**Background**

Schools, clinics and care homes want help with routine hygiene work. Staff hand out masks, disinfect surfaces, check temperatures and carry small supplies all day. We need a nurse-styled mobile service robot that does these jobs among children and patients, and talks to them through a touch screen. It needs no arms.

**Goals**

- Look like a childlike nurse, with a head wider than its body and no running gear in plain view.
- Hand out 30 face masks, one at a time. Each lies 175 x 95 x 2.5 mm in the stack.
- Carry and spray 1 litre of water-based disinfectant. A leak must not reach the electrics.
- Carry 2 kg of supplies that staff can reach without tools.
- Recognise faces, and read body temperature without contact.
- Drive at 0.5 m/s, and work for 4 hours at an average of 40 W.

**Constraints**

- Height at most 1,100 mm, width at most 420 mm, mass at most 20 kg without payload.
- Indoor floors, sometimes freshly mopped. Ramps of 5 degrees, and door sills 13 mm high with edges bevelled 1 in 2.
- From full speed it must stop before a stair edge.
- It must not tip on a 10 degree slope in any direction, nor under a level push of 13 % of its weight at 900 mm height.
- An emergency stop within easy reach must cut everything that moves or sprays.
- Battery and electronics must be reachable with the head in place.
- Ten robots a year, built by a small robotics workshop. It has no moulds or dies of its own for this product, and cannot make a body cover longer than 400 mm.

The designer's answer:

**What the floor and the children ask of it**

My tally of the parts comes to about 17.2 kg without wiring. The specification carries 15 kg as its estimate, so I size on the heavier figure: 168 N empty, and 198 N with 3 kg aboard.

The worst drive case is starting up a 5 degree ramp, loaded. Slope takes 17 N, an acceleration of 0.4 m/s² takes 8 N and rolling about 4 N, 29 N in all. On 100 mm wheels that is 0.73 N m each. The worst standing case is a push at the head.

**Five points on the floor, two of them sprung**

Two driven wheels on one line let the robot turn on the spot. They stand 268 mm apart, near the centre of mass, with casters in front and behind.

Rigid driven wheels would be simpler, but they fail at the foot of a ramp. With the axle at the bend, the front caster has climbed 133 x tan 5° = 11.6 mm, and the body's line passes 6 mm above the floor at the axle. The wheels would hang. So both drives ride on one trailing steel cradle that lets them drop 8 mm and rise 7.

Two springs of 1.4 mm wire are squeezed from 69 to 46 mm, at about 1.2 N/mm: 28 N each. They act 126 mm from the pivot and the wheels 88 mm, so they press the wheels down with 80 N. The cradle's own weight brings this to about 100 N.

One rear caster would leave only 82 mm from the centre of mass to the nearest tipping edge, with the caster swung the worst way. A pair, 88 mm apart, gives 100 mm there. The front edges then decide, at 95 mm. The 4 mm steel base plate and the battery sit low to help.

**Driving and stopping**

Each wheel has a 12 V spur gearmotor rated at 1.5 N m, twice the need. At 95 rpm it gives 0.5 m/s. Its shaft drives the axle through a jaw coupling, and two flanged 608 bearings carry the wheel, so the gearbox bears no wheel load. The rim is a cup that runs over these bearings, which keeps the drive inside a 320 mm skirt. The board limits each motor to 5 A, about 2.5 N m.

Six infrared sensors look under the hem for edges. The front beams meet the floor 146 mm ahead of the front caster's contact. Braking at 1.5 m/s² takes 0.5² / 3 = 83 mm, and the sensors' delay about 20 mm more.

**Handing out one limp mask**

A single pick roller would be shorter, but it grips a soft mask along one line. I use a 100 mm wide belt over two 25 mm rollers at 200 mm centres, which carries the mask's whole length. The stack lies on it in an open-bottomed magazine, 101 x 188 mm, under a steel follower.

A slanted rubber lip stands 1.5 mm above the belt. It bends for the lowest 2.5 mm mask and holds back the next.

The feed motor gives 0.3 N m. Through 16 and 20 teeth that is 0.375 N m at the roller, or about 29 N at the belt. Stack and follower weigh under 4 N. A sensor at the outlet stops the motor. The driven roller stays fixed at the slot, and the idler is adjusted from the rear door.

**Liquid below, boards at the sides**

The bottle, pump and supplies bin share one drip tray below the conveyor. A shelf at its rear reaches under the bottle's coupling. The tray drains through a tube that ends below the base plate, past the wiring. Relay and terminals stand on the other side of the robot. The bottle uncouples at the rear door and is filled outside.

The computer and the control board hang on plates outside the posts, each behind a side panel.

**A frame inside a costume**

A load-bearing shell would save pieces, but every cover taken off would weaken it. Four 20 x 20 mm aluminium posts, two bent aluminium decks bolted through them and a flat top deck carry the load. Most body covers only clothe this frame. The head is a shell of its own, bolted to the top deck through the torso's lid.

The pink side runs from 58 to 589 mm above the floor, longer than the shop can make, so I part it at 212 mm. The upper piece is 377 mm tall.

The head is a 352 mm ball, 372 mm over its side pieces. Its 302 mm face takes a 10.1-inch screen, whose glass is 277 mm across the corners. The face leans back 22 degrees, toward someone looking down at it.

**Making ten a year**

- Covers, trays and sensor brackets are sintered PA12. It needs no mould and allows hidden lugs and tongues. Visible covers are painted.
- The white torso front is acrylic, cut flat and bent hot, so it has to be a plain cylinder.
- Plates are laser-cut; bends need relief cuts and holes kept clear of them.
- Axles and shafts are stainless 303, rollers acetal, bearing blocks and rims aluminium.
- Motors, casters, pump, battery, computer and sensors are bought.

**Leads, hose and the stop button**

Wheel and floor-sensor leads rise through grommets in the base plate and decks. Head leads pass a 40 mm neck tube and loop behind the face, so it can be lifted off and unplugged. The pressure hose climbs at the front.

The stop button stands in the cap's crown, 914 mm up, and is struck downward. It drops a relay that feeds wheels, conveyor and pump. Computer and sensors stay on.

**Building and opening it**

Casters and the finished cradle go under the base plate first, then the power parts. The post frame is built on the bench and set on top. The conveyor slides in from the front, followed by boards, torso front, top deck and head. Side covers, battery and kick panel go on last. The battery slides out forward after the kick panel and its strap. Each side panel comes off with four screws.

**Check against the brief**

The model that follows still lacks the changes below, and they hold up its release.

- Size: met, under 980 mm high where 1,100 is allowed, and 372 mm wide where 420 is.
- Mass: 17.2 kg plus wiring by tally; to be weighed. Wiring, brakes, the second front caster, wider stance and larger head have 2.8 kg between them.
- Figure: met for the head, 372 mm against a 320 mm body. Missed in part for the running gear: the hem stands 58 mm up, so the casters show, and so does the lower part of the driven wheels, even from standing height. A lower hem would block the floor sensors' view and the casters' swing. Does the buyer accept this?
- Masks: 30 fit, as stack and follower end 496 mm up, under the magazine's rim at 500. Separating them is to be tested.
- Disinfectant: not shown yet, as the sum passes by only 3 %. The bottle measures about 72 x 148 x 102 mm inside; less its rounded corners, that is 1.06 litre. The dip tube leaves 0.03 litre behind, so 1.03 can be sprayed if it is filled to the brim and its wall is 1.2 mm. A bought bottle is to be measured. A bottle 6 mm narrower would hold only 0.97 litre. To make room, bottle and bin are parted by a single wall of the tray.
- Leaks: the tray and drain lead those of bottle, coupling and pump under the base; to be tested. The coupling stands 7.5 mm out beyond the tray's rear lip, and the shelf reaches 7 mm further. Missed for the hoses: nothing contains their leaks, nor what runs down the suction hose from its joint with the coupling. Both hoses need a sleeve draining into the tray, so the suction hose must lose its dip beside the bottle. The sleeves' bends, and their ends at pump and nozzle, have to be worked out.
- Supplies: met for access, as the bin slides out by hand behind the door. Fully drawn, its centre lies about over the skirt's rear edge, so a hand must hold it. Let go, it leans out until its inner rim, 340 mm up, meets the conveyor deck at 345. Its 2.5 mm tooth rises about 1 mm by then, so the tray's stop still holds it. This and its strength with 2 kg are to be tested.
- Faces and temperature: camera fitted, as are touch screen, speaker and microphone for talking. The thermometer looks level from 584 mm, so a standing adult must offer a wrist. Recognition and accuracy are to be tested.
- Speed and ramp: met by calculation on dry floors. The ramp needs 29 N from 100 N on the tyres, a friction of 0.29. At its foot the wheels droop 6 mm, the springs ease to about 18 N each and the tyres carry about 70 N, so it takes up to 0.41 there. Missed for a mopped ramp, which may stop it. With the changes it may weigh 23 kg loaded and need 29 x 23 / 20.2 = 33 N, so for a friction of 0.3 the springs must leave 33 / 0.3 = 110 N at the foot. They must be softer and longer; merely tightening these would let the rear casters lift in braking.
- Sills: the bevelled 13 mm sill isn't shown. To climb 1 in 2 from a standstill the driven wheels need a friction of 0.5, so a mopped one at 0.3 would stop them. Grippier tyres or a run-up have to be worked out, then tested. I expect square edges above about 6 mm to stop it.
- Running time: 12.8 V x 15 Ah / 40 W = 4.8 hours, met on paper until the battery has aged to 160 / 192 = 83 %, when it must be replaced. Four hours allow 192 / 4 = 48 W, so the brakes, held open while it drives, may add 8 W to the average only while the battery is new.
- Stair edge: met by calculation, on the level with 103 mm against 146. Going down a mopped ramp at full speed, it would miss. Braking lifts the trailing cradle, whose pivot is 34 mm up, so at a friction of 0.3 the tyres give 0.3 x 100 x 88 / (88 + 0.3 x 34) = 27 N. The slope takes 17 loaded, so stopping 20.2 kg would take 253 mm plus the delay. A tilt sensor on the control board therefore holds it to 0.3 m/s on any descent of more than 1.5 degrees. Stopping then takes 20.2 x 0.3² / (2 x 10) = 91 mm plus 12. At 23 kg the slope takes 20 N, and stopping takes 23 x 0.3² / (2 x 7) = 148 mm plus 12. A gentler slope takes at most 6 N, and stopping from full speed 23 x 0.5² / (2 x 21) = 137 mm plus 20. Both miss, so the new springs and the speed limits must be set together. Slowing down takes up to the first 0.2 m of a ramp, where an edge would still be missed. The robot must therefore reach ramps at 0.3 m/s; how it knows of them has to be worked out. The wet grip is to be tested: at a friction of 0.2 it would hardly stop, and would need tyres of another rubber.
- Slope of 10 degrees: met by calculation. With the centre of mass about 305 mm up, atan(95 / 305) = 17 degrees on rigid supports; I expect about 15 with the springs.
- Push: missed. 168 x 95 / 900 = 17.7 N on rigid supports with the casters swung the worst way, where 22 N is asked, and the springs lower it further. Holding it needs a 117 mm edge, and a skirt scaled up to match would be wider than the head. It takes a second front caster and a wider stance, worked out with the springs and floor sensors; the head may grow to 420 mm.
- Emergency stop: met on the level. There is no parking brake, and about 17 N turns the gears back. A 5 degree slope pulls the loaded robot as hard, so it may creep after a stop on a ramp, and must be left on a level floor. Each drive needs a brake that closes without power, and that a hand can release to push the robot aside; its room has to be found.
- Access: met, with the head in place: the battery is behind the kick panel, the boards behind the side panels.
- Cover length: met, 377 mm at most against 400. A head grown to 420 mm would have a shell of 352 x 420 / 372 = 397 mm.

design.py (build123d, millimetres) builds the pieces and their assembly, and ends with product, the parts list, where each made piece names the folder of its shop programs. Its other words: bodies: what moves as one, the first standing still; joins: how the copies of a body hold; joints: a tree, each at 0 in the pose drawn; after: joints that move first; holds_by: the pair that keeps a setting, or hand, or load; lifts_off: kept on by its weight, or free to be pulled out; lifted: off the floor for this move; stops: copies that meet at the end of a range; couples: gears, screws, belts and cables; rolls: how it runs on the floor; springs: their two ends; cables: drawn only; order: each copy with the way it comes from, and how far; show: about six seconds of the product at work; comes_out: pulls right out; along: threaded on before the wire is fixed; bends: pressed aside as the other moves; in_place: wound, tied or threaded where it sits; carries: the load of its use; yearly: how many are made in a year; spec: the ratings, loads, sizes and flows of such a product; drives: what moves each axis; tools: tool points with their payload. Part 1 of 4:

FILE: design.py
import functools
import math

from build123d import *


# The front is -y. A bearing is an angle about the upright axis, from the front toward +x.

# ---- Body skin
PINK_R, WHITE_R, WALL, GAP = 160, 141, 3, 0.3
HEM_Z, SEAM_Z, SHOULDER_Z = 58, 178, 585
SILL_Z = 212  # the pink sides are parted here to fit the printer
KICK_HALF, KICK_DEPTH, KICK_BEVEL = 113, 2.5, 3  # recessed panel in the front of the lower skirt; its sides slope in over so many degrees
BAND_Z, BAND_SLOPE = 290, 37  # the apron's top is one slanted plane, lowest in front
PANEL_Y = -63  # front faces of the side panels
LIP_R = WHITE_R + 0.5
TONGUE_T, TONGUE_H = 2.5, 6
FRONT_Z, FRONT_HALF, FRONT_SCREW_AT = 290, 76, 71  # the white front runs on behind apron and side panels
SLOT_W, SLOT_Z, SLOT_H = 104, 413, 21
SONAR_Z, SONAR_PITCH, SONAR_D, SONAR_HOLE, SONAR_Y = 564, 26, 16, 17, -129.5
NOZZLE_Z, THERMO_X, PORT_D, BREATHER_X, BREATHER_D = 584, 20, 6.5, -9, 3.5
THERMO_Y, THERMO_CAN_L = SONAR_Y + 2, 8  # the narrow-field thermometer's long can stands on a pad
PINHOLE_Z, PINHOLE_D = 545, 2.5  # on the centre line, under the transducers
LID_H, NECK_D, NECK_WALL = 7, 40, 2.5
HINGE_AT, HINGE_R, JAMB_AT, DOOR_TOP, DOOR_SWING = 148, 155, 145.7, 504, 111
CATCH_AT, CATCH_R, CATCH_Z = 208, 152, 492
CONSOLE_Y, CONSOLE_Z, CONSOLE_PITCH = 140, 545, 42
PANEL_PLAY = 2  # the side panels stand on the skirts, and may be this much taller or shorter
TOP_LUG_R, SIDE_LUGS_AT, REAR_LUGS_AT = 131, (100, 133), (158, 202)
PANEL_SEAT_R, PANEL_LUG_R, PANEL_SCREWS_Z = 157.5, 154, (226, 572)  # sunk screws behind the widest point
FOOT_R, KICK_FEET, SIDE_FEET, REAR_FEET = 145, (41, -41), (67, 135), (152, 208)  # the skirts stand on the base plate
SILL_R, SILL_SCREWS_AT = 125, (160, 190)  # the second stands clear of the drip tray's shelf
NOZZLE_NUT_AT = 4.5

# ---- Head, in its own frame: a ball that leans back, the face toward -y
HEAD_R, HEAD_Z, HEAD_TILT = 176, 745, 22
FACE_Y, FACE_R, FACE_OPENING_R = -92, 151, 141
BACK_Y, BACK_OPENING_R, BACK_SCREW_R = 156, 65, 72
SCREEN_W, SCREEN_H, SCREEN_V, SCREEN_T, GLASS_T = 240, 138, 2, 17, 3
PICTURE_W, PICTURE_H, VESA = 223, 125, 75
FRAME_PITCH, FRAME_ARM = (180, 160), 16
FACE_SCREW_PITCH, FACE_SEAM = (256, 130), 0.6
FACE_SCREW_HOLE = 3.8  # takes up the printed pieces' scatter, under the screws' heads
CAMERA_V, CAMERA_D, CAMERA_PITCH, CAMERA_BOSS = 93, 19, 28, 10
MIC_AT = (-56, -77)
HAIR_R, HAIR_WALL, HAIR_LOW_Z, BEAD_R, BEAD_D = 186, 2.5, 692, 155, 6
HAIR_BACK_Y = 110
HAIR_SCREW_AT, HAIR_SCREW_RISES, HAIR_WAY_AT, HAIR_FLOOR, SPIGOT_D = 96, (28, -8), 115, 3.5, 7  # the screws point back out of the face opening
CAP_LOW, CAP_TOP, CAP_LOW_R, CAP_TOP_R, CAP_WALL, CAP_Y = 122, 187, 124, 143, 2.5, -12
CAP_RIM = 6
STOP_Y, STOP_Z, STOP_PAD_D, STOP_ROOM_D = 91, 914, 46, 36  # the stop button is struck downward, on a level pad in the cap's crown
CROSS_SPAN, CROSS_BAR, CROSS_T, CROSS_UP = 58, 20, 4, 30
SPEAKER_Y, SPEAKER_PITCH = 163, 42

# ---- Base and wheels
BASE_R, BASE_Z, BASE_T = 152, 80, 4
BASE_TOP = BASE_Z + BASE_T
TRACK, WHEEL_D, WHEEL_W, RIM_D, RIM_INNER_D, HUB_D = 268, 100, 24, 84, 72, 20
AXLE_Y, AXLE_Z = 6, WHEEL_D / 2  # near the centre of mass, and as wide as the skirt allows
AXLE_D, COLLAR_D, SEAT_D, FLAT = 8, 12, 10, 0.5
WEB_X, HUB_L, AXLE_FLAT_L = 141.5, 10, 8  # the rim is a cup, so that the tyre runs over its bearings
KEY_W, KEY_L, KEY_SUNK = 3, 8, 1.8
CLIP_GROOVE_D, CLIP_T = 6, 0.7
BLOCK_X, BLOCK_T, BLOCK_W, BLOCK_FOOT, BLOCK_CROWN, BLOCK_CORNER = 123.5, 15, 46, 20, 16, 10
BLOCK_SCREW_X, BLOCK_SCREW_Y, BLOCK_TAP, BLOCK_DRILL = BLOCK_X + BLOCK_T / 2, 16, 15, 18
F608 = (8, 22, 7, 25, 1.5, 12)  # bore, outside, width, flange, flange width, inner ring
F688 = (8, 16, 5, 18, 1.1, 10.4)
PRESS, PRESS_ACETAL, K5 = 0.01, 0.05, 0.005  # interference of outer rings in metal (M7) and in acetal, and of ground journals (k5)
SLIP = 0.02  # a ground end that slides through a bearing, or into a hub (f6)
INNER_SPACER = (AXLE_D + 0.2, 11, BLOCK_T + 2 * (F608[4] - F608[2]))  # bore, outside, length: it fills the gap between a wheel's inner rings
MOTOR_X, MOTOR_OFFSET, MOTOR_PCD, MOTOR_BOSS_D, MOTOR_SHAFT_D, MOTOR_SHAFT_L = 83, -7, 31, 12, 6, 21  # 37 mm spur gearmotor: M3 on a 31 circle, the shaft 7 off centre
BRACKET_T, BRACKET_TOP = 2, 14
BRACKET_SCREWS = [(MOTOR_X + 14, y) for y in (-19, 19)]
COUPLING_L, COUPLING_D, COUPLING_HUB, SHAFT_IN = 25, 20, 9, 8.5  # each shaft ends 0.5 short of the spider
COUPLING_X = MOTOR_X + MOTOR_SHAFT_L - SHAFT_IN
COUPLING_SCREWS_X = (COUPLING_X + COUPLING_HUB / 2, COUPLING_X + COUPLING_L - COUPLING_HUB / 2)
AXLE_X = COUPLING_X + COUPLING_L - SHAFT_IN

# ---- Suspension
# The casters are rigid. Both drives ride on one trailing cradle, which keeps the body level across and presses them down with 100 of the robot's 168 N.
# They rise 7 and drop 8: enough for a 5 degree ramp, and for a 13 mm door sill that is bevelled 1 in 2. The 40 mm casters take a square edge of 6.
CRADLE_T, CRADLE_TOP, NECK_HALF, NECK_L = 4, AXLE_Z - BLOCK_FOOT, 40, 34
CRADLE_Z = CRADLE_TOP - CRADLE_T
PIN_D, PIN_FLAT, PIN_SCREW_X, LUG_T, LUG_R, PAD_PLATE = 10, 1, 30, 14, 9, 6.5
PIVOT_Y, PIVOT_Z, PIN_L = -82, CRADLE_TOP + PIN_D / 2 - PIN_FLAT, 2 * (NECK_HALF + LUG_T)
PIVOT_SCREWS = [(s * (PIN_L / 2 + 7), PIVOT_Y + y) for s in (-1, 1) for y in (-3, 17)]
BUMP, DROOP, TOE_Y, TOE_Z = 4.8, 5.4, 24, 19  # degrees of swing up and down; the toes that end the droop
SPRING_D, SPRING_WIRE, SPRING_COILS, SPRING_FREE = 16, 1.4, 9, 69  # 28 N fitted, 40 N on the bumpers
SPRINGS_AT, SPRING_SEAT_T, SPRING_SEAT_H, BUMPER_D, BUMPER_H = [(s * 100, 44) for s in (1, -1)], 2, 18, 10, 3
SPRING_Z = CRADLE_TOP + SPRING_SEAT_T
SPRING_FITTED = BASE_Z - SPRING_SEAT_T - SPRING_Z

# ---- Casters
# All stand as far out as the skirt allows: one in front, and a pair at the rear, on whose side the weight lies.
CASTER_Y, CASTER_D, CASTER_W, TRAIL, CASTER_H, CASTER_TURN = 142, 40, 17, 15, 55, 60
REAR_CASTER_X, REAR_CASTER_Y, CASTER_BAR_L, CASTER_BAR_W, CASTER_BAR_SCREW_X = 44, 136, 108, 20, 20
CASTER_PLATE, CASTER_PLATE_T, STEM_D, STEM_L = 24, 3, 8, 20  # a six-sided plate under an M8 stem
SPACER_L, SPACER_Y, SPACER_SCREW_X = 50, -140, 17  # it stands back from the kick panel

# ---- Sensors under the hem
# Two beams meet the floor 146 ahead of the front caster, and four more at the corners, 143 ahead of the axle and 192 behind it. The six enclose both tyres by 30.
CLIFF_Z, CLIFF_EARS = 66, 37  # Sharp GP2Y0A: two holes 37 apart
AHEAD_X, AHEAD_Y, AHEAD_TILT = 58, -110, 68
CORNER_R, CORNER_TILT, CORNERS_AT = 131, 60, (56, 144)
MOUNT_T, MOUNT_SCREWS = 5, [(x, 15 - CORNER_R) for x in (-14, 14)]
BAR_T, BAR_W, BAR_Y, BAR_SCREW_X = 7, 12, -99, 29
# Two range finders look ahead at ankle height; their 27 degree cones span the robot's width from 450 ahead.
RANGER_Y, RANGER_Z, RANGER_RISE, RANGER_SIZE, RANGER_EARS = -119, 47, 8, (25, 11), 20

# ---- Supply
BATTERY, BATTERY_Y, BATTERY_FLOOR = (104, 140, 76), 70, 5  # it stands over the rear casters, and slides out forward once kick panel and strap are off
BATTERY_Z = BASE_TOP + BATTERY_FLOOR
BATTERY_SCREWS, BATTERY_SUNK = [(x, BATTERY_Y + y) for x in (-36, 36) for y in (-55, 55)], 2.5
STRAP_Z, STRAP_W, STRAP_T, STRAP_SCREW_X, PAD_T, PAD_FITTED = 135, 20, 3, 60, 6, 4
STRAP_Y = BATTERY_Y - BATTERY[1] / 2 - PAD_FITTED
CONVERTER_AT, RELAY_AT, BLOCK_AT = (-72, 12), (72, -36), (67, 58)  # relay and terminals stand on the dry side, away from the tank
FUSES_AT = [(x, -95) for x in (63, 77, -63)]  # main, charging and control, right behind the kick panel
# The terminal block is a barrier strip: the two screws of a pole are one. Its poles from the front; neighbours of one name are linked.
POLES, POLE_PITCH = ("minus", "minus", "minus", "charge", "plus", "switched", "switched", "control", "control", "coil"), 10
CONVERTER_EARS, FUSE_EARS, BLOCK_EARS, RELAY_EAR = 66, 38, (len(POLES) + 1) * POLE_PITCH, 21
BASE_WAYS = [(101, -26), (-101, -26), (-70, 68)]

# ---- Frame
POST, POST_X, POST_Y, POST_BORE, POST_TAP = 20, 95, 68, 4.2, 16
SLOT_MOUTH, SLOT_LIP, SLOT_ROOM, SLOT_DEPTH = 6.2, 1.8, 11, 6.1
SHEET, DECK_R, TOP_DECK_R = 3, 136, 140
TANK_DECK_Z, BELT_DECK_Z, POST_TOP = 209, 348, 591  # upper faces
LID_Z = POST_TOP + SHEET
FLOOR_Z = LID_Z + LID_H
TAB_L, TAB_SCREW, CROSS_HOLE = 30, 20, 5.3  # the decks are bolted through the posts, whose holes set their heights
WAY_D, DECK_WAYS, HOSE_WAY = 20, [(114, 38), (-114, 38), (114, -18)], (-66, -94)
PLATE_X, PLATE_Z, PLATE_H, PLATE_SCREWS_Z = POST_X + POST / 2, 400, 120, (410, 510)
STANDOFF_L, PCB_T = 8, 1.6
BOARD_SIZE, BOARD_PITCH, BOARD_AT = (120, 80), (112, 72), (14, 460)
PI_SIZE, PI_PITCH, PI_AT = (56, 85), (49, 58), (-2, 438)  # the computer's holes: M2.5 on 58 x 49
SOUND_PITCH, SOUND_AT = 34, (46, 484)
BOW_T, BOW_PAD, LOWER_BOW, UPPER_BOW = 5, 5, (316, 330, BELT_DECK_Z - SHEET), (550, 570, POST_TOP)  # bottom, screws, top: each ends at a deck
HEAD_BOLTS = [(x, y) for x in (-30, 30) for y in (-42, 42)]

# ---- Sprayer and supplies
TRAY_Z = TANK_DECK_Z + WALL
TANK, TANK_AT, TRAY_WALL, TRAY_LIP = (74, 150, 104), (-39, 29), 12, 8
DRAIN_AT, DRAIN_D, DRAIN_BORE, DRAIN_SOCKET, DRAIN_END = (-66, 92), 10, 7, 10, 40  # a spill runs out under the base, past the wiring
PUMP_AT, PUMP_EARS, PUMP_BOSS = (-42, -76), 38, 8
BIN, BIN_AT, RUNNER_H = (71, 208, 125), (37.5, 4), 3
BIN_DRAW, TOOTH_H, BIN_MAGNET_Z = 150, 2.5, 8  # it stops when drawn this far, and is lifted over the stop to come out
TRAY_SCREWS = [(BIN_AT[0] + x, y) for x in (-18, 18) for y in (-85, 85)]

# ---- Mask conveyor
ROLLER_D, ROLLER_L, ROLLER_Z, ROLLER_Y, ROLLER_SPAN, CROWN = 25, 110, 402.5, -93, 200, 0.25  # the fixed, driven roller is at the slot; the idler is set from the door
IDLER_Y = ROLLER_Y + ROLLER_SPAN
BELT_W, BELT_T, SHAFT_D = 100, 1, 8
BELT_TOP = ROLLER_Z + ROLLER_D / 2 + BELT_T
CHEEK_X, CHEEK_FRONT, CHEEK_BACK, CHEEK_TOP, FOOT_X = 57, -114, 124, 437, 82
FOOT_SPAN, FOOT_SCREWS_Y, FOOT_SCREW_X = (-70, 90), (-5, 50), 75.5
FEED_SPAN, FEED_SLOPE, FEED_PITCH, FEED_IN, FEED_OUT = 62, 35, 17, 4, 1.5  # the motor slides in to take the belt, and out to tension it
FEED_Y, FEED_Z = ROLLER_Y + FEED_SPAN * math.cos(math.radians(FEED_SLOPE)), ROLLER_Z - FEED_SPAN * math.sin(math.radians(FEED_SLOPE))
FEED_LEAN = 180 - FEED_SLOPE
PULLEY_X, PULLEY_HUB, PULLEY_L = 62.5, 7.5, 16
MOTOR_PULLEY, ROLLER_PULLEY = (16, 9.68, 13), (20, 12.22, 16)  # GT2: teeth, tips, hub and flange
GUARD_R, GUARD_WALL, GUARD_H, GUARD_SCREW_Y, GUARD_SCREWS_Z = 14.5, 2, 22, -21, (364, 376)
DRIVE_SHAFT_X, IDLER_SHAFT_HALF, JACK_X, JACK_STOP_Y = (-62, 79), 64, 59, IDLER_Y - 12
ROLLER_BOSS_D, ROLLER_FLAT_L, IDLER_BORE = 10.4, 12, 11
IDLER_SHOULDER_D, IDLER_SHOULDER_X = 10, ROLLER_L / 2 + F688[4] - F688[2] - 0.1
SLIDER_T, SLIDER_SPAN, SLIDER_SCREWS_Y, SLIDER_SCREW_Z = 2, (-76, 90), (-45, 70), 402
MASK, MASK_Y, MASKS, POCKET = (95, 175, 2.5), 17, 30, (101, 188)  # the pocket takes masks 5% over size, with their ear loops
MAGAZINE_TOP, END_WALL, CHUTE_SCREWS_Y, GUIDE_SCREW_Z, STRIPPER_GAP = 500, 7, (-108, -99), 431, 1
MAGAZINE_SCREWS_Y = [MASK_Y + s * (POCKET[1] + END_WALL) / 2 for s in (-1, 1)]
GATE_Y, GATE_W, GATE_T, GATE_NOSE_Z, GATE_SCREW_X, GATE_SCREW_Z, GATE_SET = MASK_Y - POCKET[1] / 2 - END_WALL, 90, 9, 436, 28, 452, 2.5
RETARD_Y, RETARD_GAP, RETARD_SLOPE, RETARD_T, RETARD_L, RETARD_FREE = -92, 1.5, 45, 2, 20, 12  # the rubber lip gives to one mask, and holds the next back
FOLLOWER, FOLLOWER_T, HANDLE = (98, 56), 5, (12, 124)
EYE_Y, EYE_Z, EYE_SCREW_X = -125, 442, 11

CLEAR = {2.2: 2.6, 2.5: 2.9, 2.9: 3.4, 3: 3.4, 3.5: 4, 4: 4.5, 5: 5.5, 8: 9}  # clearance holes
PILOT = {2.2: 1.7, 2.9: 2.3, 3.5: 2.8}  # for tapping screws in nylon
UP, DOWN, RIGHT, LEFT, FRONT, BACK = (0, 0, 1), (0, 0, -1), (1, 0, 0), (-1, 0, 0), (0, -1, 0), (0, 1, 0)
ON = (Align.CENTER, Align.CENTER, Align.MIN)
UNDER = (Align.CENTER, Align.CENTER, Align.MAX)
CUT, KEEP = Mode.SUBTRACT, Mode.INTERSECT
SIDES = (1, -1)


# ---------------------------------------------------------------- places

def seat(point, outward):
    """Where a screw's head bears: z points out of the work."""
    return Location(Plane(origin=point, z_dir=outward))


def sunk(places, depth):
    return [place * Pos(0, 0, -depth) for place in places]


def polar(r, bearing, z=0):
    return Vector(r * math.sin(math.radians(bearing)), -r * math.cos(math.radians(bearing)), z)


def radial(r, bearing, z):
    return seat(polar(r, bearing, z), polar(1, bearing))


def on_ball(r, bearing, rise):
    way = polar(math.cos(math.radians(rise)), bearing, math.sin(math.radians(rise)))
    return seat(way * r, way)


def turned(places):
    return [place * Rot(180, 0, 0) for place in places]


def corners(pitch, centre=(0, 0)):
    return [(centre[0] + i * pitch[0] / 2, centre[1] + j * pitch[1] / 2) for i in (-1, 1) for j in (-1, 1)]


def flat_seats(points, z, outward=UP):
    return [seat((x, y, z), outward) for x, y in points]


HEAD = Pos(0, 0, HEAD_Z) * Rot(-HEAD_TILT, 0, 0)
DRIVES = [Pos(0, AXLE_Y, AXLE_Z) * Rot(0, 0, a) for a in (0, 180)]  # left (+x) and right
CASTERS = [Pos(0, -CASTER_Y, 0), *(Pos(side * REAR_CASTER_X, REAR_CASTER_Y, 0) for side in SIDES)]  # front, left rear and right rear
FORKS = [CASTERS[0] * Rot(0, 0, 180 + CASTER_TURN), *CASTERS[1:]]
RAIL_AT, RAIL_HALF = sum(SIDE_LUGS_AT) / 2, (SIDE_LUGS_AT[1] - SIDE_LUGS_AT[0]) / 2
RAILS = [Rot(0, 0, side * RAIL_AT) for side in SIDES]
POSTS = corners((2 * POST_X, 2 * POST_Y))
HINGE = polar(HINGE_R, HINGE_AT)
STOP = Pos(0, STOP_Y, STOP_Z)
MOUNTS = [Rot(0, 0, side * a) for a in CORNERS_AT for side in SIDES]
AHEAD = [Pos(side * AHEAD_X, 0, 0) for side in SIDES]
CORNER_BEAM = Pos(0, -CORNER_R, CLIFF_Z) * Rot(180 - CORNER_TILT, 0, 0)  # z is the beam
AHEAD_BEAM = Pos(0, AHEAD_Y, CLIFF_Z) * Rot(180 - AHEAD_TILT, 0, 0)
RANGER_BEAM = Pos(0, RANGER_Y, RANGER_Z) * Rot(90 - RANGER_RISE, 0, 0)
FLOOR_SENSORS = [place * AHEAD_BEAM for place in AHEAD] + [place * CORNER_BEAM for place in MOUNTS]
RANGERS = [place * RANGER_BEAM for place in AHEAD]
RETARD = Pos(0, RETARD_Y, BELT_TOP + RETARD_GAP) * Rot(RETARD_SLOPE, 0, 0)
NOZZLE = Location(Plane(origin=(0, SONAR_Y, NOZZLE_Z), x_dir=RIGHT, z_dir=FRONT))


def level(z):
    """A level plane of the product, in the head's frame."""
    return Plane(HEAD.inverse() * Pos(0, 0, z))


def both_drives(places):
    return on_each(DRIVES, places)


def on_each(frames, places):
    return [frame * place for frame in frames for place in places]


def foot_seats(bearings):
    return [seat(polar(FOOT_R, a, BASE_Z), DOWN) for a in bearings]


def panel_seats(side, z, r=PANEL_SEAT_R):
    return [radial(r, side * a, z) for a in SIDE_LUGS_AT]


def top_seats(bearings, z=POST_TOP):
    return [seat(polar(TOP_LUG_R, a, z), UP) for a in bearings]


# Seats of the screws: each list places the holes in the pieces, and the screws in the assembly.
MOTOR_SCREWS = [seat((MOTOR_X + BRACKET_T, MOTOR_OFFSET + MOTOR_PCD / 2 * math.cos(math.radians(a)), MOTOR_PCD / 2 * math.sin(math.radians(a))), RIGHT) for a in (30, 150, 210, 330)]
BRACKET_SEATS = flat_seats(BRACKET_SCREWS, BRACKET_T - BLOCK_FOOT)
BLOCK_SEATS = flat_seats([(BLOCK_SCREW_X, s * BLOCK_SCREW_Y) for s in SIDES], CRADLE_Z - AXLE_Z, DOWN)
SPACER_SEATS = flat_seats([(s * SPACER_SCREW_X, -CASTER_Y) for s in SIDES], BASE_TOP)
CASTER_BAR_SEATS = flat_seats([(s * CASTER_BAR_SCREW_X, REAR_CASTER_Y) for s in SIDES], CASTER_H, DOWN)
STEM_SEATS = on_each(CASTERS, [seat((0, 0, CASTER_H), DOWN)])
PIVOT_SEATS = flat_seats(PIVOT_SCREWS, BASE_Z - PAD_PLATE, DOWN)
PIN_SEATS = flat_seats([(s * PIN_SCREW_X, PIVOT_Y) for s in SIDES], CRADLE_Z, DOWN)
SPRING_SCREWS = flat_seats(SPRINGS_AT, CRADLE_Z, DOWN) + flat_seats(SPRINGS_AT, BASE_TOP)
MOUNT_SEATS = flat_seats(MOUNT_SCREWS, BASE_Z - MOUNT_T, DOWN)
BAR_SEATS = flat_seats([(s * BAR_SCREW_X, BAR_Y) for s in SIDES], BASE_Z - BAR_T, DOWN)
CLIFF_SEATS = flat_seats([(s * CLIFF_EARS / 2, 0) for s in SIDES], PCB_T)
RANGER_SEATS = flat_seats([(s * RANGER_EARS / 2, 0) for s in SIDES], PCB_T)
BATTERY_SEATS = flat_seats(BATTERY_SCREWS, BATTERY_Z - BATTERY_SUNK)
STRAP_SEATS = [seat((s * STRAP_SCREW_X, STRAP_Y - STRAP_T, STRAP_Z), FRONT) for s in SIDES]
POWER_SEATS = flat_seats([(CONVERTER_AT[0], CONVERTER_AT[1] + s * CONVERTER_EARS / 2) for s in SIDES] + [(RELAY_AT[0], RELAY_AT[1] - RELAY_EAR)]
                         + [(at[0], at[1] + s * ears / 2) for at, ears in (*((at, FUSE_EARS) for at in FUSES_AT), (BLOCK_AT, BLOCK_EARS)) for s in SIDES], BASE_TOP + 3)
BASE_THREADS = flat_seats([tuple(place.position)[:2] for place in BATTERY_SEATS + POWER_SEATS + CASTER_BAR_SEATS + PIVOT_SEATS + BAR_SEATS + on_each(MOUNTS, MOUNT_SEATS)], BASE_TOP)
CRADLE_THREADS = sunk(both_drives(BRACKET_SEATS), BRACKET_T)
SKIRT_SEATS = foot_seats([*KICK_FEET, *(side * a for side in SIDES for a in SIDE_FEET), *REAR_FEET])
SILL_SEATS = [seat(polar(SILL_R + 5.5, a, SILL_Z), UP) for a in SILL_SCREWS_AT]
PANEL_SEATS = [place for side in SIDES for z in PANEL_SCREWS_Z for place in panel_seats(side, z)]
GUARD_SEATS = [seat((CHEEK_X + SHEET + WALL, GUARD_SCREW_Y, z), RIGHT) for z in GUARD_SCREWS_Z]
PLATE_SEATS = [seat((s * (PLATE_X + SHEET), y, z), (s, 0, 0)) for z in PLATE_SCREWS_Z for s in SIDES for y in (-POST_Y, POST_Y)]
BOARD_STANDS = [seat((PLATE_X, y, z), RIGHT) for y, z in corners(BOARD_PITCH, BOARD_AT)]
PI_STANDS = [seat((-PLATE_X, y, z), LEFT) for y, z in corners(PI_PITCH, PI_AT)]
SOUND_STANDS = [seat((-PLATE_X, SOUND_AT[0], SOUND_AT[1] + s * SOUND_PITCH / 2), LEFT) for s in SIDES]
PUMP_SEATS = flat_seats([(PUMP_AT[0], PUMP_AT[1] + s * PUMP_EARS / 2) for s in SIDES], TRAY_Z + PUMP_BOSS + 3)
FOOT_SEATS = flat_seats([(s * FOOT_SCREW_X, y) for s in SIDES for y in FOOT_SCREWS_Y], BELT_DECK_Z + SHEET)
FEED_SEATS = [Pos(CHEEK_X + SHEET, FEED_Y, FEED_Z) * Rot(FEED_LEAN, 0, 0) * seat((0, 0, s * FEED_PITCH / 2), RIGHT) for s in SIDES]
CHEEK_WAY = seat((CHEEK_X + SHEET, 15, BELT_DECK_Z + 24), RIGHT)
GATE_SEATS = [seat((s * GATE_SCREW_X, GATE_Y + WALL, GATE_SCREW_Z), BACK) for s in SIDES]  # their heads face the door
BIN_MAGNETS = [seat((0, s * BIN[1] / 2, BIN_MAGNET_Z), (0, s, 0)) for s in (-1, 1)]
BIN_PLACE = Pos(*BIN_AT, TRAY_Z + RUNNER_H)
HOME_MAGNET = turned([BIN_PLACE * BIN_MAGNETS[0]])
EYE_SEAT = seat((EYE_SCREW_X, EYE_Y, EYE_Z + PCB_T), UP)
SONAR_SEATS = [seat((s * 20.5, SONAR_Y + PCB_T, SONAR_Z + s * 8), BACK) for s in SIDES]
THERMO_SEAT = seat((THERMO_X + 8, THERMO_Y + PCB_T, NOZZLE_Z), BACK)
TOP_LUG_SEATS = top_seats([*(side * a for side in SIDES for a in SIDE_LUGS_AT), *REAR_LUGS_AT], LID_Z)
HEAD_SEATS = flat_seats(HEAD_BOLTS, FLOOR_Z + WALL + SHEET)
FACE_SEATS = [seat((x, FACE_Y, v), FRONT) for x, v in corners(FACE_SCREW_PITCH, (0, SCREEN_V))]
VESA_SEATS = [seat((x, FACE_Y + SCREEN_T + SHEET, v), BACK) for x, v in corners((VESA, VESA), (0, SCREEN_V))]  # VESA 75
ARM_SEATS = [seat((x, FACE_Y + SCREEN_T + SHEET, v), BACK) for x, v in corners(FRAME_PITCH, (0, SCREEN_V))]
CAMERA_SEATS = [seat((x, FACE_Y + WALL + CAMERA_BOSS + PCB_T, v), BACK) for x, v in corners((CAMERA_PITCH, CAMERA_PITCH), (0, CAMERA_V))]
BACK_SEATS = [seat((x, BACK_Y + 2, v), BACK) for x, v in corners((BACK_SCREW_R * math.sqrt(2),) * 2)]
SPEAKER_SEATS = [seat((x, SPEAKER_Y - 2, v), FRONT) for x, v in corners((SPEAKER_PITCH, SPEAKER_PITCH))]
LAP_SEATS = [on_ball(HEAD_R, s * a, 2.3) for s in SIDES for a in (72, 115)]
HAIR_SEATS = sunk([seat(on_ball(HEAD_R - WALL, s * HAIR_SCREW_AT, rise).position, polar(-1, s * HAIR_WAY_AT)) for s in SIDES for rise in HAIR_SCREW_RISES], -HAIR_FLOOR)
CAP_SEATS = turned([on_ball(HEAD_R - WALL, a, 66) for a in (60, 180, 300)])


def tab_seats(deck_z):
    return [seat((math.copysign(POST_X - POST / 2 - SHEET, x), y, deck_z - TAB_SCREW), (-math.copysign(1, x), 0, 0)) for x, y in POSTS]


def bow_seats(bow):
    return [seat((s * POST_X, -POST_Y - POST / 2 - BOW_PAD, bow[1]), FRONT) for s in SIDES]


def front_seats(bow, r):
    return [radial(r, s * FRONT_SCREW_AT, bow[1]) for s in SIDES]


def cheek_seats(ys, z):
    return [seat((s * (CHEEK_X + SHEET), y, z), (s, 0, 0)) for s in SIDES for y in ys]


# ---------------------------------------------------------------- features

def holes(places, d, depth, above=0):
    with Locations(*sunk(places, -above)):
        Cylinder(d / 2, depth + above, align=UNDER, mode=CUT)


def bosses(places, d, length):
    with Locations(*places):
        Cylinder(d / 2, length, align=UNDER)


def block(x0, x1, y0, y1, z0, z1, mode=Mode.ADD):
    with Locations(((x0 + x1) / 2, (y0 + y1) / 2, (z0 + z1) / 2)):
        Box(abs(x1 - x0), abs(y1 - y0), abs(z1 - z0), mode=mode)


def rod(start, way, d, length, mode=Mode.ADD):
    with Locations(seat(start, way)):
        Cylinder(d / 2, length, align=ON, mode=mode)


def sector(r0, r1, a0, a1, z):
    """Part of a ring, between two bearings."""
    with BuildSketch(Plane.XY.offset(z)) as s:
        with BuildLine():
            for r in (r0, r1):
                ThreePointArc(*(polar(r, a) for a in (a0, (a0 + a1) / 2, a1)))
            for a in (a0, a1):
                Line(polar(r0, a), polar(r1, a))
        make_face()
    return s.sketch


def arc_wall(r0, r1, a0, a1, z0, z1, mode=Mode.ADD):
    extrude(sector(r0, r1, a0, a1, z0), amount=z1 - z0, dir=UP, mode=mode)


def outline(plane, points, round_by=0):
    with BuildSketch(plane) as s:
        with BuildLine():
            Polyline(*points, close=True)
        make_face()
        if round_by:
            fillet(s.vertices(), round_by)
    return s.sketch


def pad(centre, z, size, corner, height, mode=Mode.ADD):
    with BuildSketch(Plane.XY.offset(z)) as s:
        with Locations(centre):
            RectangleRounded(size[0], size[1], corner)
    extrude(s.sketch, amount=height, mode=mode)


def slot(plane, centre, length, width, angle, depth):
    with BuildSketch(plane) as s:
        with Locations(centre):
            SlotOverall(length, width, rotation=angle)
    extrude(s.sketch, amount=depth, mode=CUT)


def strip(plane, points, t):
    """The section of bent sheet along its middle line; the inside radius is one thickness."""
    with BuildSketch(plane) as s:
        with BuildLine():
            FilletPolyline(*points, radius=1.5 * t)
        trace(line_width=t)
    return s.sketch


def turn_x(points):
    """Revolves (x, radius) about the x axis."""
    revolve(outline(Plane.XY, points), Axis.X)


def turn_z(points, mode=Mode.ADD, y=0):
    """Revolves (radius, z) about an upright axis at y."""
    revolve(outline(Plane.YZ, [(y + r, z) for r, z in points]), Axis((0, y, 0), UP), mode=mode)


def band(distance, r0, r1, t, width):
    """An endless belt round two wheels, the second at +y."""
    lean = math.asin((r0 - r1) / distance)
    with BuildPart() as p:
        with BuildSketch(Plane.YZ):
            for grow, mode in ((t, Mode.ADD), (0, CUT)):
                ends = [[(y + (r + grow) * math.sin(lean), s * (r + grow) * math.cos(lean)) for s in SIDES] for y, r in ((0, r0), (distance, r1))]
                with BuildLine():
                    ThreePointArc(ends[0][0], (-r0 - grow, 0), ends[0][1])
                    ThreePointArc(ends[1][0], (distance + r1 + grow, 0), ends[1][1])
                    for a, b in zip(*ends):
                        Line(a, b)
                make_face(mode=mode)
        extrude(amount=width / 2, both=True)
    return p.part


# ---------------------------------------------------------------- base

def make_base_plate():
    """Steel, to keep the centre of mass low."""
    with BuildPart() as p:
        with BuildSketch(Plane.XY.offset(BASE_Z)) as s:
            Circle(BASE_R)
            with Locations(*[(side * (TRACK / 2 - WHEEL_W / 2 - 2 + 30), AXLE_Y) for side in SIDES]):
                Rectangle(60, WHEEL_D, mode=CUT)
            fillet([v for v in s.vertices() if abs(v.Y) > 1], 3)
        extrude(amount=BASE_T)
        holes(SKIRT_SEATS, CLEAR[4], BASE_T)
        holes(SPACER_SEATS, CLEAR[5], BASE_T)
        holes(SPRING_SCREWS[2:], CLEAR[4], BASE_T)
        holes(flat_seats(POSTS, BASE_TOP), 6, BASE_T)
        holes(BASE_THREADS, 4, BASE_T)
        holes(flat_seats(BASE_WAYS, BASE_TOP), WAY_D, BASE_T)
        holes(flat_seats([DRAIN_AT], BASE_TOP), DRAIN_D + 1, BASE_T)
    return p.part


def make_drive_cradle():
    """A flat trailing arm under both drives; its tongues reach into the wheels' rims."""
    (x, y), front, tongue, rear = SPRINGS_AT[0], PIVOT_Y - LUG_R, BLOCK_X + BLOCK_T, AXLE_Y + BLOCK_W / 2
    half = [(NECK_HALF - GAP, front), (NECK_HALF - GAP, PIVOT_Y + NECK_L), (BLOCK_X - 4, rear - BLOCK_W), (tongue, rear - BLOCK_W), (tongue, rear),
            (x + 13, rear), (x + 13, y + 12), (x - 13, y + 12), (x - 35, rear)]
    with BuildPart() as p:
        extrude(outline(Plane.XY.offset(CRADLE_Z), half + [(-u, v) for u, v in half[::-1]], 3), amount=CRADLE_T, dir=UP)
        holes(PIN_SEATS, CLEAR[4], CRADLE_T)
        holes(both_drives(BLOCK_SEATS), CLEAR[5], CRADLE_T)
        holes(SPRING_SCREWS[:2], CLEAR[4], CRADLE_T)
        holes(CRADLE_THREADS, 4, CRADLE_T)
    return p.part


def make_motor_bracket():
    foot, x, half = BRACKET_T / 2 - BLOCK_FOOT, MOTOR_X + BRACKET_T / 2, BRACKET_SCREWS[1][1] + 7
    with BuildPart() as p:
        extrude(strip(Plane.XZ, [(BRACKET_SCREWS[0][0] + 7, foot), (x, foot), (x, BRACKET_TOP)], BRACKET_T), amount=half, both=True)
        fillet(p.edges().filter_by(Axis.X).group_by(Axis.Z)[-1], 4)
        fillet(p.edges().filter_by(Axis.Z).group_by(Axis.X)[-1], 4)
        rod((MOTOR_X, 0, 0), RIGHT, MOTOR_BOSS_D + 0.6, BRACKET_T, CUT)  # with play in the holes, to line the motor up with its axle
        holes(MOTOR_SCREWS, CLEAR[3], BRACKET_T)
        holes(BRACKET_SEATS, CLEAR[4], BRACKET_T)
    return p.part


def make_bearing_block():
    with BuildPart() as p:
        block(BLOCK_X, BLOCK_X + BLOCK_T, -BLOCK_W / 2, BLOCK_W / 2, -BLOCK_FOOT, BLOCK_CROWN)
        fillet(p.edges().filter_by(Axis.X).group_by(Axis.Z)[-1], BLOCK_CORNER)
        rod((BLOCK_X, 0, 0), RIGHT, F608[1] - PRESS, BLOCK_T, CUT)  # two F608 bearings
        chamfer([e for e in p.edges().filter_by(GeomType.CIRCLE) if abs(e.radius - F608[1] / 2) < 0.1], 0.3)
        holes(sunk(BLOCK_SEATS, CRADLE_T), 5, BLOCK_TAP)
        holes(sunk(BLOCK_SEATS, CRADLE_T), 4.2, BLOCK_DRILL)
    return p.part


def make_bearing_spacer():
    """Backs the outer bearing's inner ring while the axle is pressed in, so that the balls carry none of the force."""
    bore, outside, length = INNER_SPACER
    with BuildPart() as p:
        turn_z([(bore / 2, 0), (outside / 2, 0), (outside / 2, length), (bore / 2, length)])
    return p.part


CLIP_X = BLOCK_X - F608[4] - CLIP_T
COLLAR_X = BLOCK_X + BLOCK_T + F608[4]
AXLE_END = WEB_X + HUB_L - 0.5
KEY_X = (WEB_X + AXLE_END) / 2
END_TAP, END_DRILL = 11, 14  # M4 in the axles' ends


def make_axle():
    """Only the journal is tight in the bearings; the end before it slides through them and leads it in."""
    r, end_r, seat_r, groove = (AXLE_D + K5) / 2, (AXLE_D - SLIP) / 2, (SEAT_D - SLIP) / 2, CLIP_GROOVE_D / 2
    with BuildPart() as p:
        turn_x([(AXLE_X, 0), (AXLE_X, end_r - 0.5), (AXLE_X + 0.5, end_r), (CLIP_X - 0.05, end_r), (CLIP_X - 0.05, groove), (CLIP_X + CLIP_T, groove), (CLIP_X + CLIP_T, r), (COLLAR_X, r),
                (COLLAR_X, COLLAR_D / 2), (WEB_X, COLLAR_D / 2), (WEB_X, seat_r), (AXLE_END - 0.4, seat_r), (AXLE_END, seat_r - 0.4), (AXLE_END, 0)])
        block(AXLE_X, AXLE_X + AXLE_FLAT_L, -r, r, AXLE_D / 2 - FLAT, r, CUT)
        slot(Plane.XY.offset(SEAT_D / 2 - KEY_SUNK), (KEY_X, 0), KEY_L, KEY_W, 0, KEY_W)  # DIN 6885 A 3 x 3 x 8
        holes([seat((AXLE_END, 0, 0), RIGHT)], 4, END_TAP)
        holes([seat((AXLE_END, 0, 0), RIGHT)], 3.3, END_DRILL)
    return p.part


KEYWAY_TO = SEAT_D / 2 + 1.4


def make_wheel_rim():
    x0, x1, end, r, inner, bore = (TRACK - WHEEL_W) / 2, (TRACK + WHEEL_W) / 2, WEB_X + HUB_L, RIM_D / 2, RIM_INNER_D / 2, SEAT_D / 2
    with BuildPart() as p:
        turn_x([(x0, inner), (x0, r - 0.5), (x0 + 0.5, r), (x1 - 0.5, r), (x1, r - 0.5), (x1, HUB_D / 2), (end - 0.5, HUB_D / 2), (end, HUB_D / 2 - 0.5), (end, bore),
                (WEB_X + 0.5, bore), (WEB_X, bore + 0.5), (WEB_X, inner)])
        block(WEB_X, end, 0, KEYWAY_TO, -KEY_W / 2, KEY_W / 2, CUT)
    return p.part


def make_caster_spacer():
    """A length of flat aluminium bar at the base plate's rim. The front caster, which meets door sills first, is screwed into it."""
    with BuildPart() as p:
        with Locations((0, SPACER_Y, CASTER_H)):
            Box(SPACER_L, CASTER_BAR_W, BASE_Z - CASTER_H, align=ON)
        holes(STEM_SEATS[:1], STEM_D, BASE_Z - CASTER_H)
        holes(sunk(SPACER_SEATS, BASE_T), 5, BLOCK_TAP)
        holes(sunk(SPACER_SEATS, BASE_T), 4.2, BLOCK_DRILL)
    return p.part


def make_caster_bar():
    """A length of flat steel bar; both rear casters are screwed into it."""
    with BuildPart() as p:
        with Locations((0, REAR_CASTER_Y, CASTER_H)):
            Box(CASTER_BAR_L, CASTER_BAR_W, BASE_Z - CASTER_H, align=ON)
        holes(STEM_SEATS[1:], STEM_D, BASE_Z - CASTER_H)
        holes(CASTER_BAR_SEATS, CLEAR[4], BASE_Z - CASTER_H)
    return p.part


def make_pivot_block():
    """Two lugs that the cradle's pin turns in. Their toes catch the cradle when the robot is lifted."""
    front, back, droop = PIVOT_Y - LUG_R, PIVOT_Y + TOE_Y, math.radians(DROOP)
    toe = PIVOT_Z - (PIVOT_Z - CRADLE_Z) / math.cos(droop) - TOE_Y * math.tan(droop)
    with BuildPart() as p:
        pad((0, (front + back) / 2), BASE_Z - PAD_PLATE, (2 * PIVOT_SCREWS[-1][0] + 14, back - front), 4, PAD_PLATE)
        for side in SIDES:
            block(side * NECK_HALF, side * PIN_L / 2, front, back, TOE_Z, BASE_Z)
        fillet(p.edges().filter_by(Axis.X).group_by(Axis.Z)[0].group_by(Axis.Y)[0], LUG_R + 5)
        for side in SIDES:
            block(side * (NECK_HALF - 8), side * NECK_HALF, back - 14, back, TOE_Z, toe)
        block(-NECK_HALF, NECK_HALF, PIVOT_Y - 3, PIVOT_Y + 3, PIVOT_Z + 14, BASE_Z)  # rib
        rod((-PIN_L / 2, PIVOT_Y, PIVOT_Z), RIGHT, PIN_D + 0.2, PIN_L, CUT)
        chamfer([e for e in p.edges().filter_by(GeomType.CIRCLE) if abs(e.radius - PIN_D / 2 - 0.1) < 0.01], 0.5)
        holes(PIVOT_SEATS, CLEAR[4], PAD_PLATE)
    return p.part


PIN_THREADS = flat_seats([(s * PIN_SCREW_X, 0) for s in SIDES], PIN_FLAT - PIN_D / 2, DOWN)


def make_pivot_pin():
    """The cradle is screwed to its flat."""
    r = PIN_D / 2
    half = [(PIN_L / 2, 0), (PIN_L / 2, r - 0.5), (PIN_L / 2 - 0.5, r)]
    with BuildPart() as p:
        turn_x(half + [(-x, y) for x, y in half[::-1]])
        block(-NECK_HALF, NECK_HALF, -r, r, -r - 1, PIN_FLAT - r, CUT)
        holes(PIN_THREADS, 4, PIN_D)
    return p.part


def make_cradle_spring():
    with BuildPart() as p:
        Cylinder(SPRING_D / 2, SPRING_FITTED, align=ON)
        Cylinder(SPRING_D / 2 - SPRING_WIRE, SPRING_FITTED, align=ON, mode=CUT)
    return p.part


def make_spring_seat():
    """One at each end of a spring. Their spigots meet, through a bumper, at the end of the rise."""
    r, spigot = SPRING_D / 2 + 2, SPRING_D / 2 - SPRING_WIRE - GAP
    with BuildPart() as p:
        turn_z([(0, 0), (r, 0), (r, SPRING_SEAT_T), (spigot, SPRING_SEAT_T), (BUMPER_D / 2, SPRING_SEAT_H), (0, SPRING_SEAT_H)])
        holes([seat((0, 0, 0), DOWN)], PILOT[3.5], 12)
    return p.part


def wedge(beam, heel):
    """The outline, in y and z, of the block that a floor sensor is screwed to."""
    brow, toe = ((beam * Pos(0, v, 0)).position for v in (7, -7))
    return [(brow.Y, BASE_Z), (brow.Y, brow.Z), (toe.Y, toe.Z), (heel, toe.Z), (heel, BASE_Z)]


def make_sensor_mount():
    """A wedge under the base plate, which aims a floor sensor out under the hem."""
    heel, back, half = 9 - CORNER_R, MOUNT_SCREWS[0][1] + 6, CLIFF_EARS / 2 + 4
    with BuildPart() as p:
        extrude(outline(Plane.YZ, wedge(CORNER_BEAM, heel)), amount=half, both=True)
        block(-half, half, heel, back, BASE_Z - MOUNT_T, BASE_Z)
        block(-9, 9, heel - 1, back, CLIFF_Z - 10, BASE_Z, CUT)  # clears a post's screw, or the drain tube
        holes(on_each([CORNER_BEAM], sunk(CLIFF_SEATS, PCB_T)), PILOT[2.9], 9)
        holes(MOUNT_SEATS, CLEAR[4], MOUNT_T)
    return p.part


def make_sensor_bar():
    """Behind the front caster. Each end carries a floor sensor, and a range finder on two legs under it."""
    heel, half = BAR_Y + BAR_W / 2, CLIFF_EARS / 2 + 4
    profile = wedge(AHEAD_BEAM, heel)
    (knee, hip), (top, low) = profile[2], ((RANGER_BEAM * Pos(0, s * RANGER_SIZE[1] / 2, 0)).position for s in SIDES)
    leg = [(knee, hip), (knee, top.Z), (top.Y, top.Z), (low.Y, low.Z), (knee, low.Z), (heel - 4, hip)]
    with BuildPart() as p:
        block(-AHEAD_X, AHEAD_X, heel - BAR_W, heel, BASE_Z - BAR_T, BASE_Z)
        for side in SIDES:
            extrude(outline(Plane.YZ.offset(side * AHEAD_X), profile), amount=half, both=True)
            for s in SIDES:
                extrude(outline(Plane.YZ.offset(side * AHEAD_X + s * RANGER_EARS / 2), leg), amount=3, both=True)
        holes(on_each(FLOOR_SENSORS[:2], sunk(CLIFF_SEATS, PCB_T)), PILOT[2.9], 9)
        holes(on_each(RANGERS, sunk(RANGER_SEATS, PCB_T)), PILOT[2.2], 6.5)
        holes(BAR_SEATS, CLEAR[4], BAR_T)
    return p.part

def make_battery_tray():
    """A sleeve that is open in front; its lips hold the battery down."""
    x, back, top = BATTERY[0] / 2 + 0.5, BATTERY_Y + BATTERY[1] / 2, BATTERY_Z + BATTERY[2] + 0.5
    with BuildPart() as p:
        block(-x - WALL, x + WALL, STRAP_Y, back + WALL, BASE_TOP, top + WALL)
        fillet(p.edges().filter_by(Axis.Y).group_by(Axis.Z)[-1], 2)
        for side in SIDES:
            block(side * x, side * (STRAP_SCREW_X + 6), STRAP_Y, STRAP_Y + 14, STRAP_Z - STRAP_W / 2, STRAP_Z + STRAP_W / 2)
        block(-x, x, STRAP_Y, back, BATTERY_Z, top, CUT)
        chamfer([e for e in p.edges().group_by(Axis.Y)[0] if abs(e.center().X) < x + 0.1 and BATTERY_Z - 0.1 < e.center().Z < top + 0.1], 1)
        block(7 - x, x - 7, STRAP_Y, back, top, top + WALL, CUT)
        pad((0, BATTERY_Y), BASE_TOP, (54, BATTERY[1]), 4, BATTERY_FLOOR, CUT)  # clears the tips of the caster bar's screws
        slot(Plane.YZ.offset(-x - WALL), (BATTERY_Y + 4, BATTERY_Z + BATTERY[2] / 2), BATTERY[1] - 36, BATTERY[2] - 28, 0, 2 * (x + WALL))
        slot(Plane.XZ.offset(-back - WALL), (0, BATTERY_Z + BATTERY[2] / 2), BATTERY[0] - 28, BATTERY[2] - 28, 0, WALL)
        holes(BATTERY_SEATS, CLEAR[4], BATTERY_FLOOR)
        holes(BATTERY_SEATS, 8.4, 0, above=BATTERY_SUNK)
        holes(sunk(STRAP_SEATS, STRAP_T), 5, 10)
    return p.part


def make_battery_strap():
    with BuildPart() as p:
        pad((0, 0), 0, (2 * STRAP_SCREW_X + 14, STRAP_W), 4, STRAP_T)
        holes(flat_seats([(s * STRAP_SCREW_X, 0) for s in SIDES], STRAP_T), CLEAR[4], STRAP_T)
    return p.part


def make_battery_pad():
    """Foam, drawn free; the strap squeezes it by a third."""
    with BuildPart() as p:
        pad((0, 0), 0, (BATTERY[0] - 24, STRAP_W), 2, PAD_T)
    return p.part


# ---------------------------------------------------------------- frame

def post_section():
    """The 20 x 20 profile with four 6 mm slots."""
    h = POST / 2
    side = [(h, SLOT_MOUTH / 2), (h - SLOT_LIP, SLOT_MOUTH / 2), (h - SLOT_LIP, SLOT_ROOM / 2), (h - 3.4, SLOT_ROOM / 2), (h - SLOT_DEPTH, 2.8)]
    quarter = [(h, -h + 1), *[(x, -y) for x, y in side], *side[::-1], (h, h - 1)]
    return [(x * c - y * s, x * s + y * c) for c, s in ((1, 0), (0, 1), (-1, 0), (0, -1)) for x, y in quarter]


POST_L = POST_TOP - BASE_TOP
CROSS_SEATS = [seat((POST / 2, 0, z - TAB_SCREW - BASE_TOP), RIGHT) for z in (TANK_DECK_Z, BELT_DECK_Z)]
CLINCH_M4_HOLE, CLINCH_M5_HOLE, STANDOFF_HOLE = 5.4, 6.4, 4.2


def make_post():
    with BuildPart() as p:
        extrude(outline(Plane.XY, post_section()), amount=POST_L, dir=UP)
        rod((0, 0, 0), UP, POST_BORE, POST_L, CUT)
        holes([seat((0, 0, POST_L), UP), seat((0, 0, 0), DOWN)], 5, POST_TAP)
        holes(CROSS_SEATS, CROSS_HOLE, POST)
    return p.part


def deck(top, tapped, ways):
    """A round deck, notched for the posts, with a tab bent down along each."""
    face = POST_X - POST / 2
    with BuildPart() as p:
        with BuildSketch(Plane.XY.offset(top - SHEET)) as s:
            Circle(DECK_R)
            with Locations(*corners((2 * (face - 3 * SHEET + 40), 2 * POST_Y))):
                Rectangle(80, POST + 2 * SHEET, mode=CUT)
            fillet([v for v in s.vertices() if abs(v.X) > face and abs(v.Y) > 1], 2)
        extrude(amount=SHEET)
        for x, y in POSTS:
            way, mid = math.copysign(1, x), top - SHEET / 2
            bend = way * (face - SHEET / 2)
            extrude(strip(Plane.XZ.offset(-y), [(way * (face - 4 * SHEET), mid), (bend, mid), (bend, top - TAB_L)], SHEET), amount=POST / 2, both=True)
        fillet(p.edges().filter_by(Axis.X).group_by(Axis.Z)[0], 3)
        holes(tab_seats(top), CLINCH_M5_HOLE, SHEET)
        holes(tapped, 3, 12)
        holes(flat_seats(ways, top), WAY_D, SHEET)
    return p.part


def make_tank_deck():
    with BuildPart() as p:
        add(deck(TANK_DECK_Z, flat_seats(TRAY_SCREWS, TRAY_Z) + SILL_SEATS, DECK_WAYS))
        holes(flat_seats([DRAIN_AT], TANK_DECK_Z), DRAIN_D + 5, SHEET)
    return p.part


def make_conveyor_deck():
    return deck(BELT_DECK_Z, FOOT_SEATS, DECK_WAYS + [HOSE_WAY])


def make_top_deck():
    with BuildPart() as p:
        rod((0, 0, POST_TOP), UP, 2 * TOP_DECK_R, SHEET)
        holes(flat_seats([(0, 0)], LID_Z), NECK_D + 2 * NECK_WALL + 0.6, SHEET)
        holes(flat_seats(POSTS, LID_Z), CLEAR[5], SHEET)
        holes(TOP_LUG_SEATS, CLEAR[4], SHEET)
        holes(flat_seats(HEAD_BOLTS, LID_Z), CLINCH_M5_HOLE, SHEET)
    return p.part


def side_plate(side, stands):
    with BuildPart() as p:
        block(side * PLATE_X, side * (PLATE_X + SHEET), -POST_Y - 9, POST_Y + 9, PLATE_Z, PLATE_Z + PLATE_H)
        fillet(p.edges().filter_by(Axis.X), 5)
        holes(PLATE_SEATS, CLEAR[5], SHEET)
        holes(sunk(stands, -SHEET), STANDOFF_HOLE, SHEET)
    return p.part


def make_board_plate():
    return side_plate(1, BOARD_STANDS)


def make_computer_plate():
    return side_plate(-1, PI_STANDS + SOUND_STANDS)


def bow(heights):
    """The arc between the front posts that the white front is screwed to."""
    z0, _, z1 = heights
    r, face = WHITE_R - WALL, -POST_Y - POST / 2
    with BuildPart() as p:
        for side in SIDES:
            block(side * (POST_X - POST / 2), side * (POST_X + POST / 2 + 8), face, face - 32, z0, z1)
        rod((0, 0, z0), UP, 2 * (r - 1), z1 - z0, KEEP)
        arc_wall(r - BOW_T, r, -FRONT_HALF, FRONT_HALF, z0, z1)
        for side in SIDES:
            arc_wall(r - 14, r - 1, side * FRONT_SCREW_AT - 3, side * FRONT_SCREW_AT + 3, heights[1] - 7, heights[1] + 7)
        holes(bow_seats(heights), CLEAR[5], BOW_PAD)
        holes(bow_seats(heights), 11, 0, above=40)
        holes(front_seats(heights, r), PILOT[3.5], 14, above=1)
    return p.part


def make_lower_bow():
    return bow(LOWER_BOW)


def make_sensor_bow():
    r = WHITE_R - WALL
    with BuildPart() as p:
        block(-27, 34, SONAR_Y, -r, UPPER_BOW[0], UPPER_BOW[2])
        rod((0, 0, UPPER_BOW[0]), UP, 2 * (r - 1), UPPER_BOW[2] - UPPER_BOW[0], KEEP)
        add(bow(UPPER_BOW))
        for side in SIDES:
            rod((side * SONAR_PITCH / 2, SONAR_Y, SONAR_Z), FRONT, SONAR_D + 0.4, 12, CUT)
        rod((0, SONAR_Y, NOZZLE_Z), FRONT, 6.4, 12, CUT)
        with BuildSketch(Plane(NOZZLE).offset(NOZZLE_NUT_AT)):  # traps the nozzle's nut, so that the white front comes off alone
            RegularPolygon(5.2, 6, major_radius=False)
        extrude(amount=8, mode=CUT)
        block(THERMO_X - 6, THERMO_X + 11, SONAR_Y, THERMO_Y, NOZZLE_Z - 5.5, NOZZLE_Z + 5.5)
        rod((THERMO_X, THERMO_Y, NOZZLE_Z), FRONT, 8.6, 14, CUT)
        holes(sunk(SONAR_SEATS + [THERMO_SEAT], PCB_T), PILOT[2.2], 12)
    return p.part


# ---------------------------------------------------------------- sprayer and supplies

def make_drip_tray():
    x0, x1 = TANK_AT[0] - TANK[0] / 2 - 0.5, TANK_AT[0] + TANK[0] / 2 + 0.5
    y0, y1 = TANK_AT[1] - TANK[1] / 2 - 0.5, TANK_AT[1] + TANK[1] / 2 + 0.5
    left, right, stop = BIN_AT[0] - BIN[0] / 2 - 0.4, BIN_AT[0] + BIN[0] / 2 + 0.4, BIN_AT[1] - BIN[1] / 2
    with BuildPart() as p:
        block(x0 - WALL, right + WALL, stop - WALL, y1 + WALL, TANK_DECK_Z, TRAY_Z + TRAY_WALL)
        fillet(p.edges().filter_by(Axis.Z), 3)
        pad((TANK_AT[0], (y0 + y1) / 2), TRAY_Z, (x1 - x0, y1 - y0), 3, TRAY_WALL, CUT)
        pad((TANK_AT[0], (stop + y0 - WALL) / 2), TRAY_Z, (x1 - x0, y0 - WALL - stop), 3, TRAY_WALL, CUT)
        block(TANK_AT[0] - 20, TANK_AT[0] + 20, y0 - WALL, y0, TRAY_Z, TRAY_Z + TRAY_WALL, CUT)  # the two wells drain into each other
        block(left, right, stop, y1 + WALL, TRAY_Z + RUNNER_H, TRAY_Z + TRAY_WALL, CUT)  # lane of the bin; one wall parts it from the tank
        block(left + 6, right - 6, stop, y1 + WALL, TRAY_Z, TRAY_Z + RUNNER_H, CUT)
        block(BIN_AT[0], right, y1 - 0.5, y1 + WALL, TRAY_Z, TRAY_Z + RUNNER_H)  # the bin's out-stop
        block(BIN_AT[0] - 8, BIN_AT[0] + 8, stop - 5, stop, TANK_DECK_Z, TRAY_Z + RUNNER_H + 2 * BIN_MAGNET_Z)
        holes(HOME_MAGNET, 10.2, 3)
        block(x0, x1, y1 - 3, y1 + WALL, TRAY_Z + TRAY_LIP, TRAY_Z + TRAY_WALL, CUT)  # the tank is lifted over this lip
        s0, s1, rear = TANK_AT[0] - 22, TANK_AT[0] + 18, TANK_AT[1] + ELBOW_Y + 13
        block(s0, s1, y1 + 1, rear, TRAY_Z + GAP, TRAY_Z + TRAY_LIP)  # a shelf over the rear skirt's sill, under the tank's coupling
        block(s0 + 2.5, s1 - 2.5, y1 + 1, rear - 2.5, TRAY_Z + RUNNER_H, TRAY_Z + TRAY_LIP, CUT)
        block(s0 + 2.5, s1 - 2.5, y1, y1 + 1.5, TRAY_Z, TRAY_Z + TRAY_LIP, CUT)  # it drains into the tank's well
        for side in SIDES:  # ribs, so that a spill runs under the tank to the drain
            pad((TANK_AT[0] + side * 14, TANK_AT[1]), TRAY_Z, (WALL, TANK[1] - 24), 1, RUNNER_H)
        bosses(flat_seats([DRAIN_AT], TANK_DECK_Z), DRAIN_D + 4, DRAIN_SOCKET)
        holes(flat_seats([DRAIN_AT], TANK_DECK_Z), DRAIN_D + 0.3, DRAIN_SOCKET)
        holes(flat_seats([DRAIN_AT], TRAY_Z), DRAIN_BORE, WALL)
        bosses(sunk(PUMP_SEATS, 3), 9, PUMP_BOSS)
        holes(sunk(PUMP_SEATS, 3), PILOT[2.9], PUMP_BOSS)
        holes(flat_seats(TRAY_SCREWS, TRAY_Z), CLEAR[3], WALL)
    return p.part


def make_drain_tube():
    with BuildPart() as p:
        rod((0, 0, 0), UP, DRAIN_D, TANK_DECK_Z - DRAIN_END)
        rod((0, 0, 0), UP, DRAIN_BORE, TANK_DECK_Z - DRAIN_END, CUT)
    return p.part
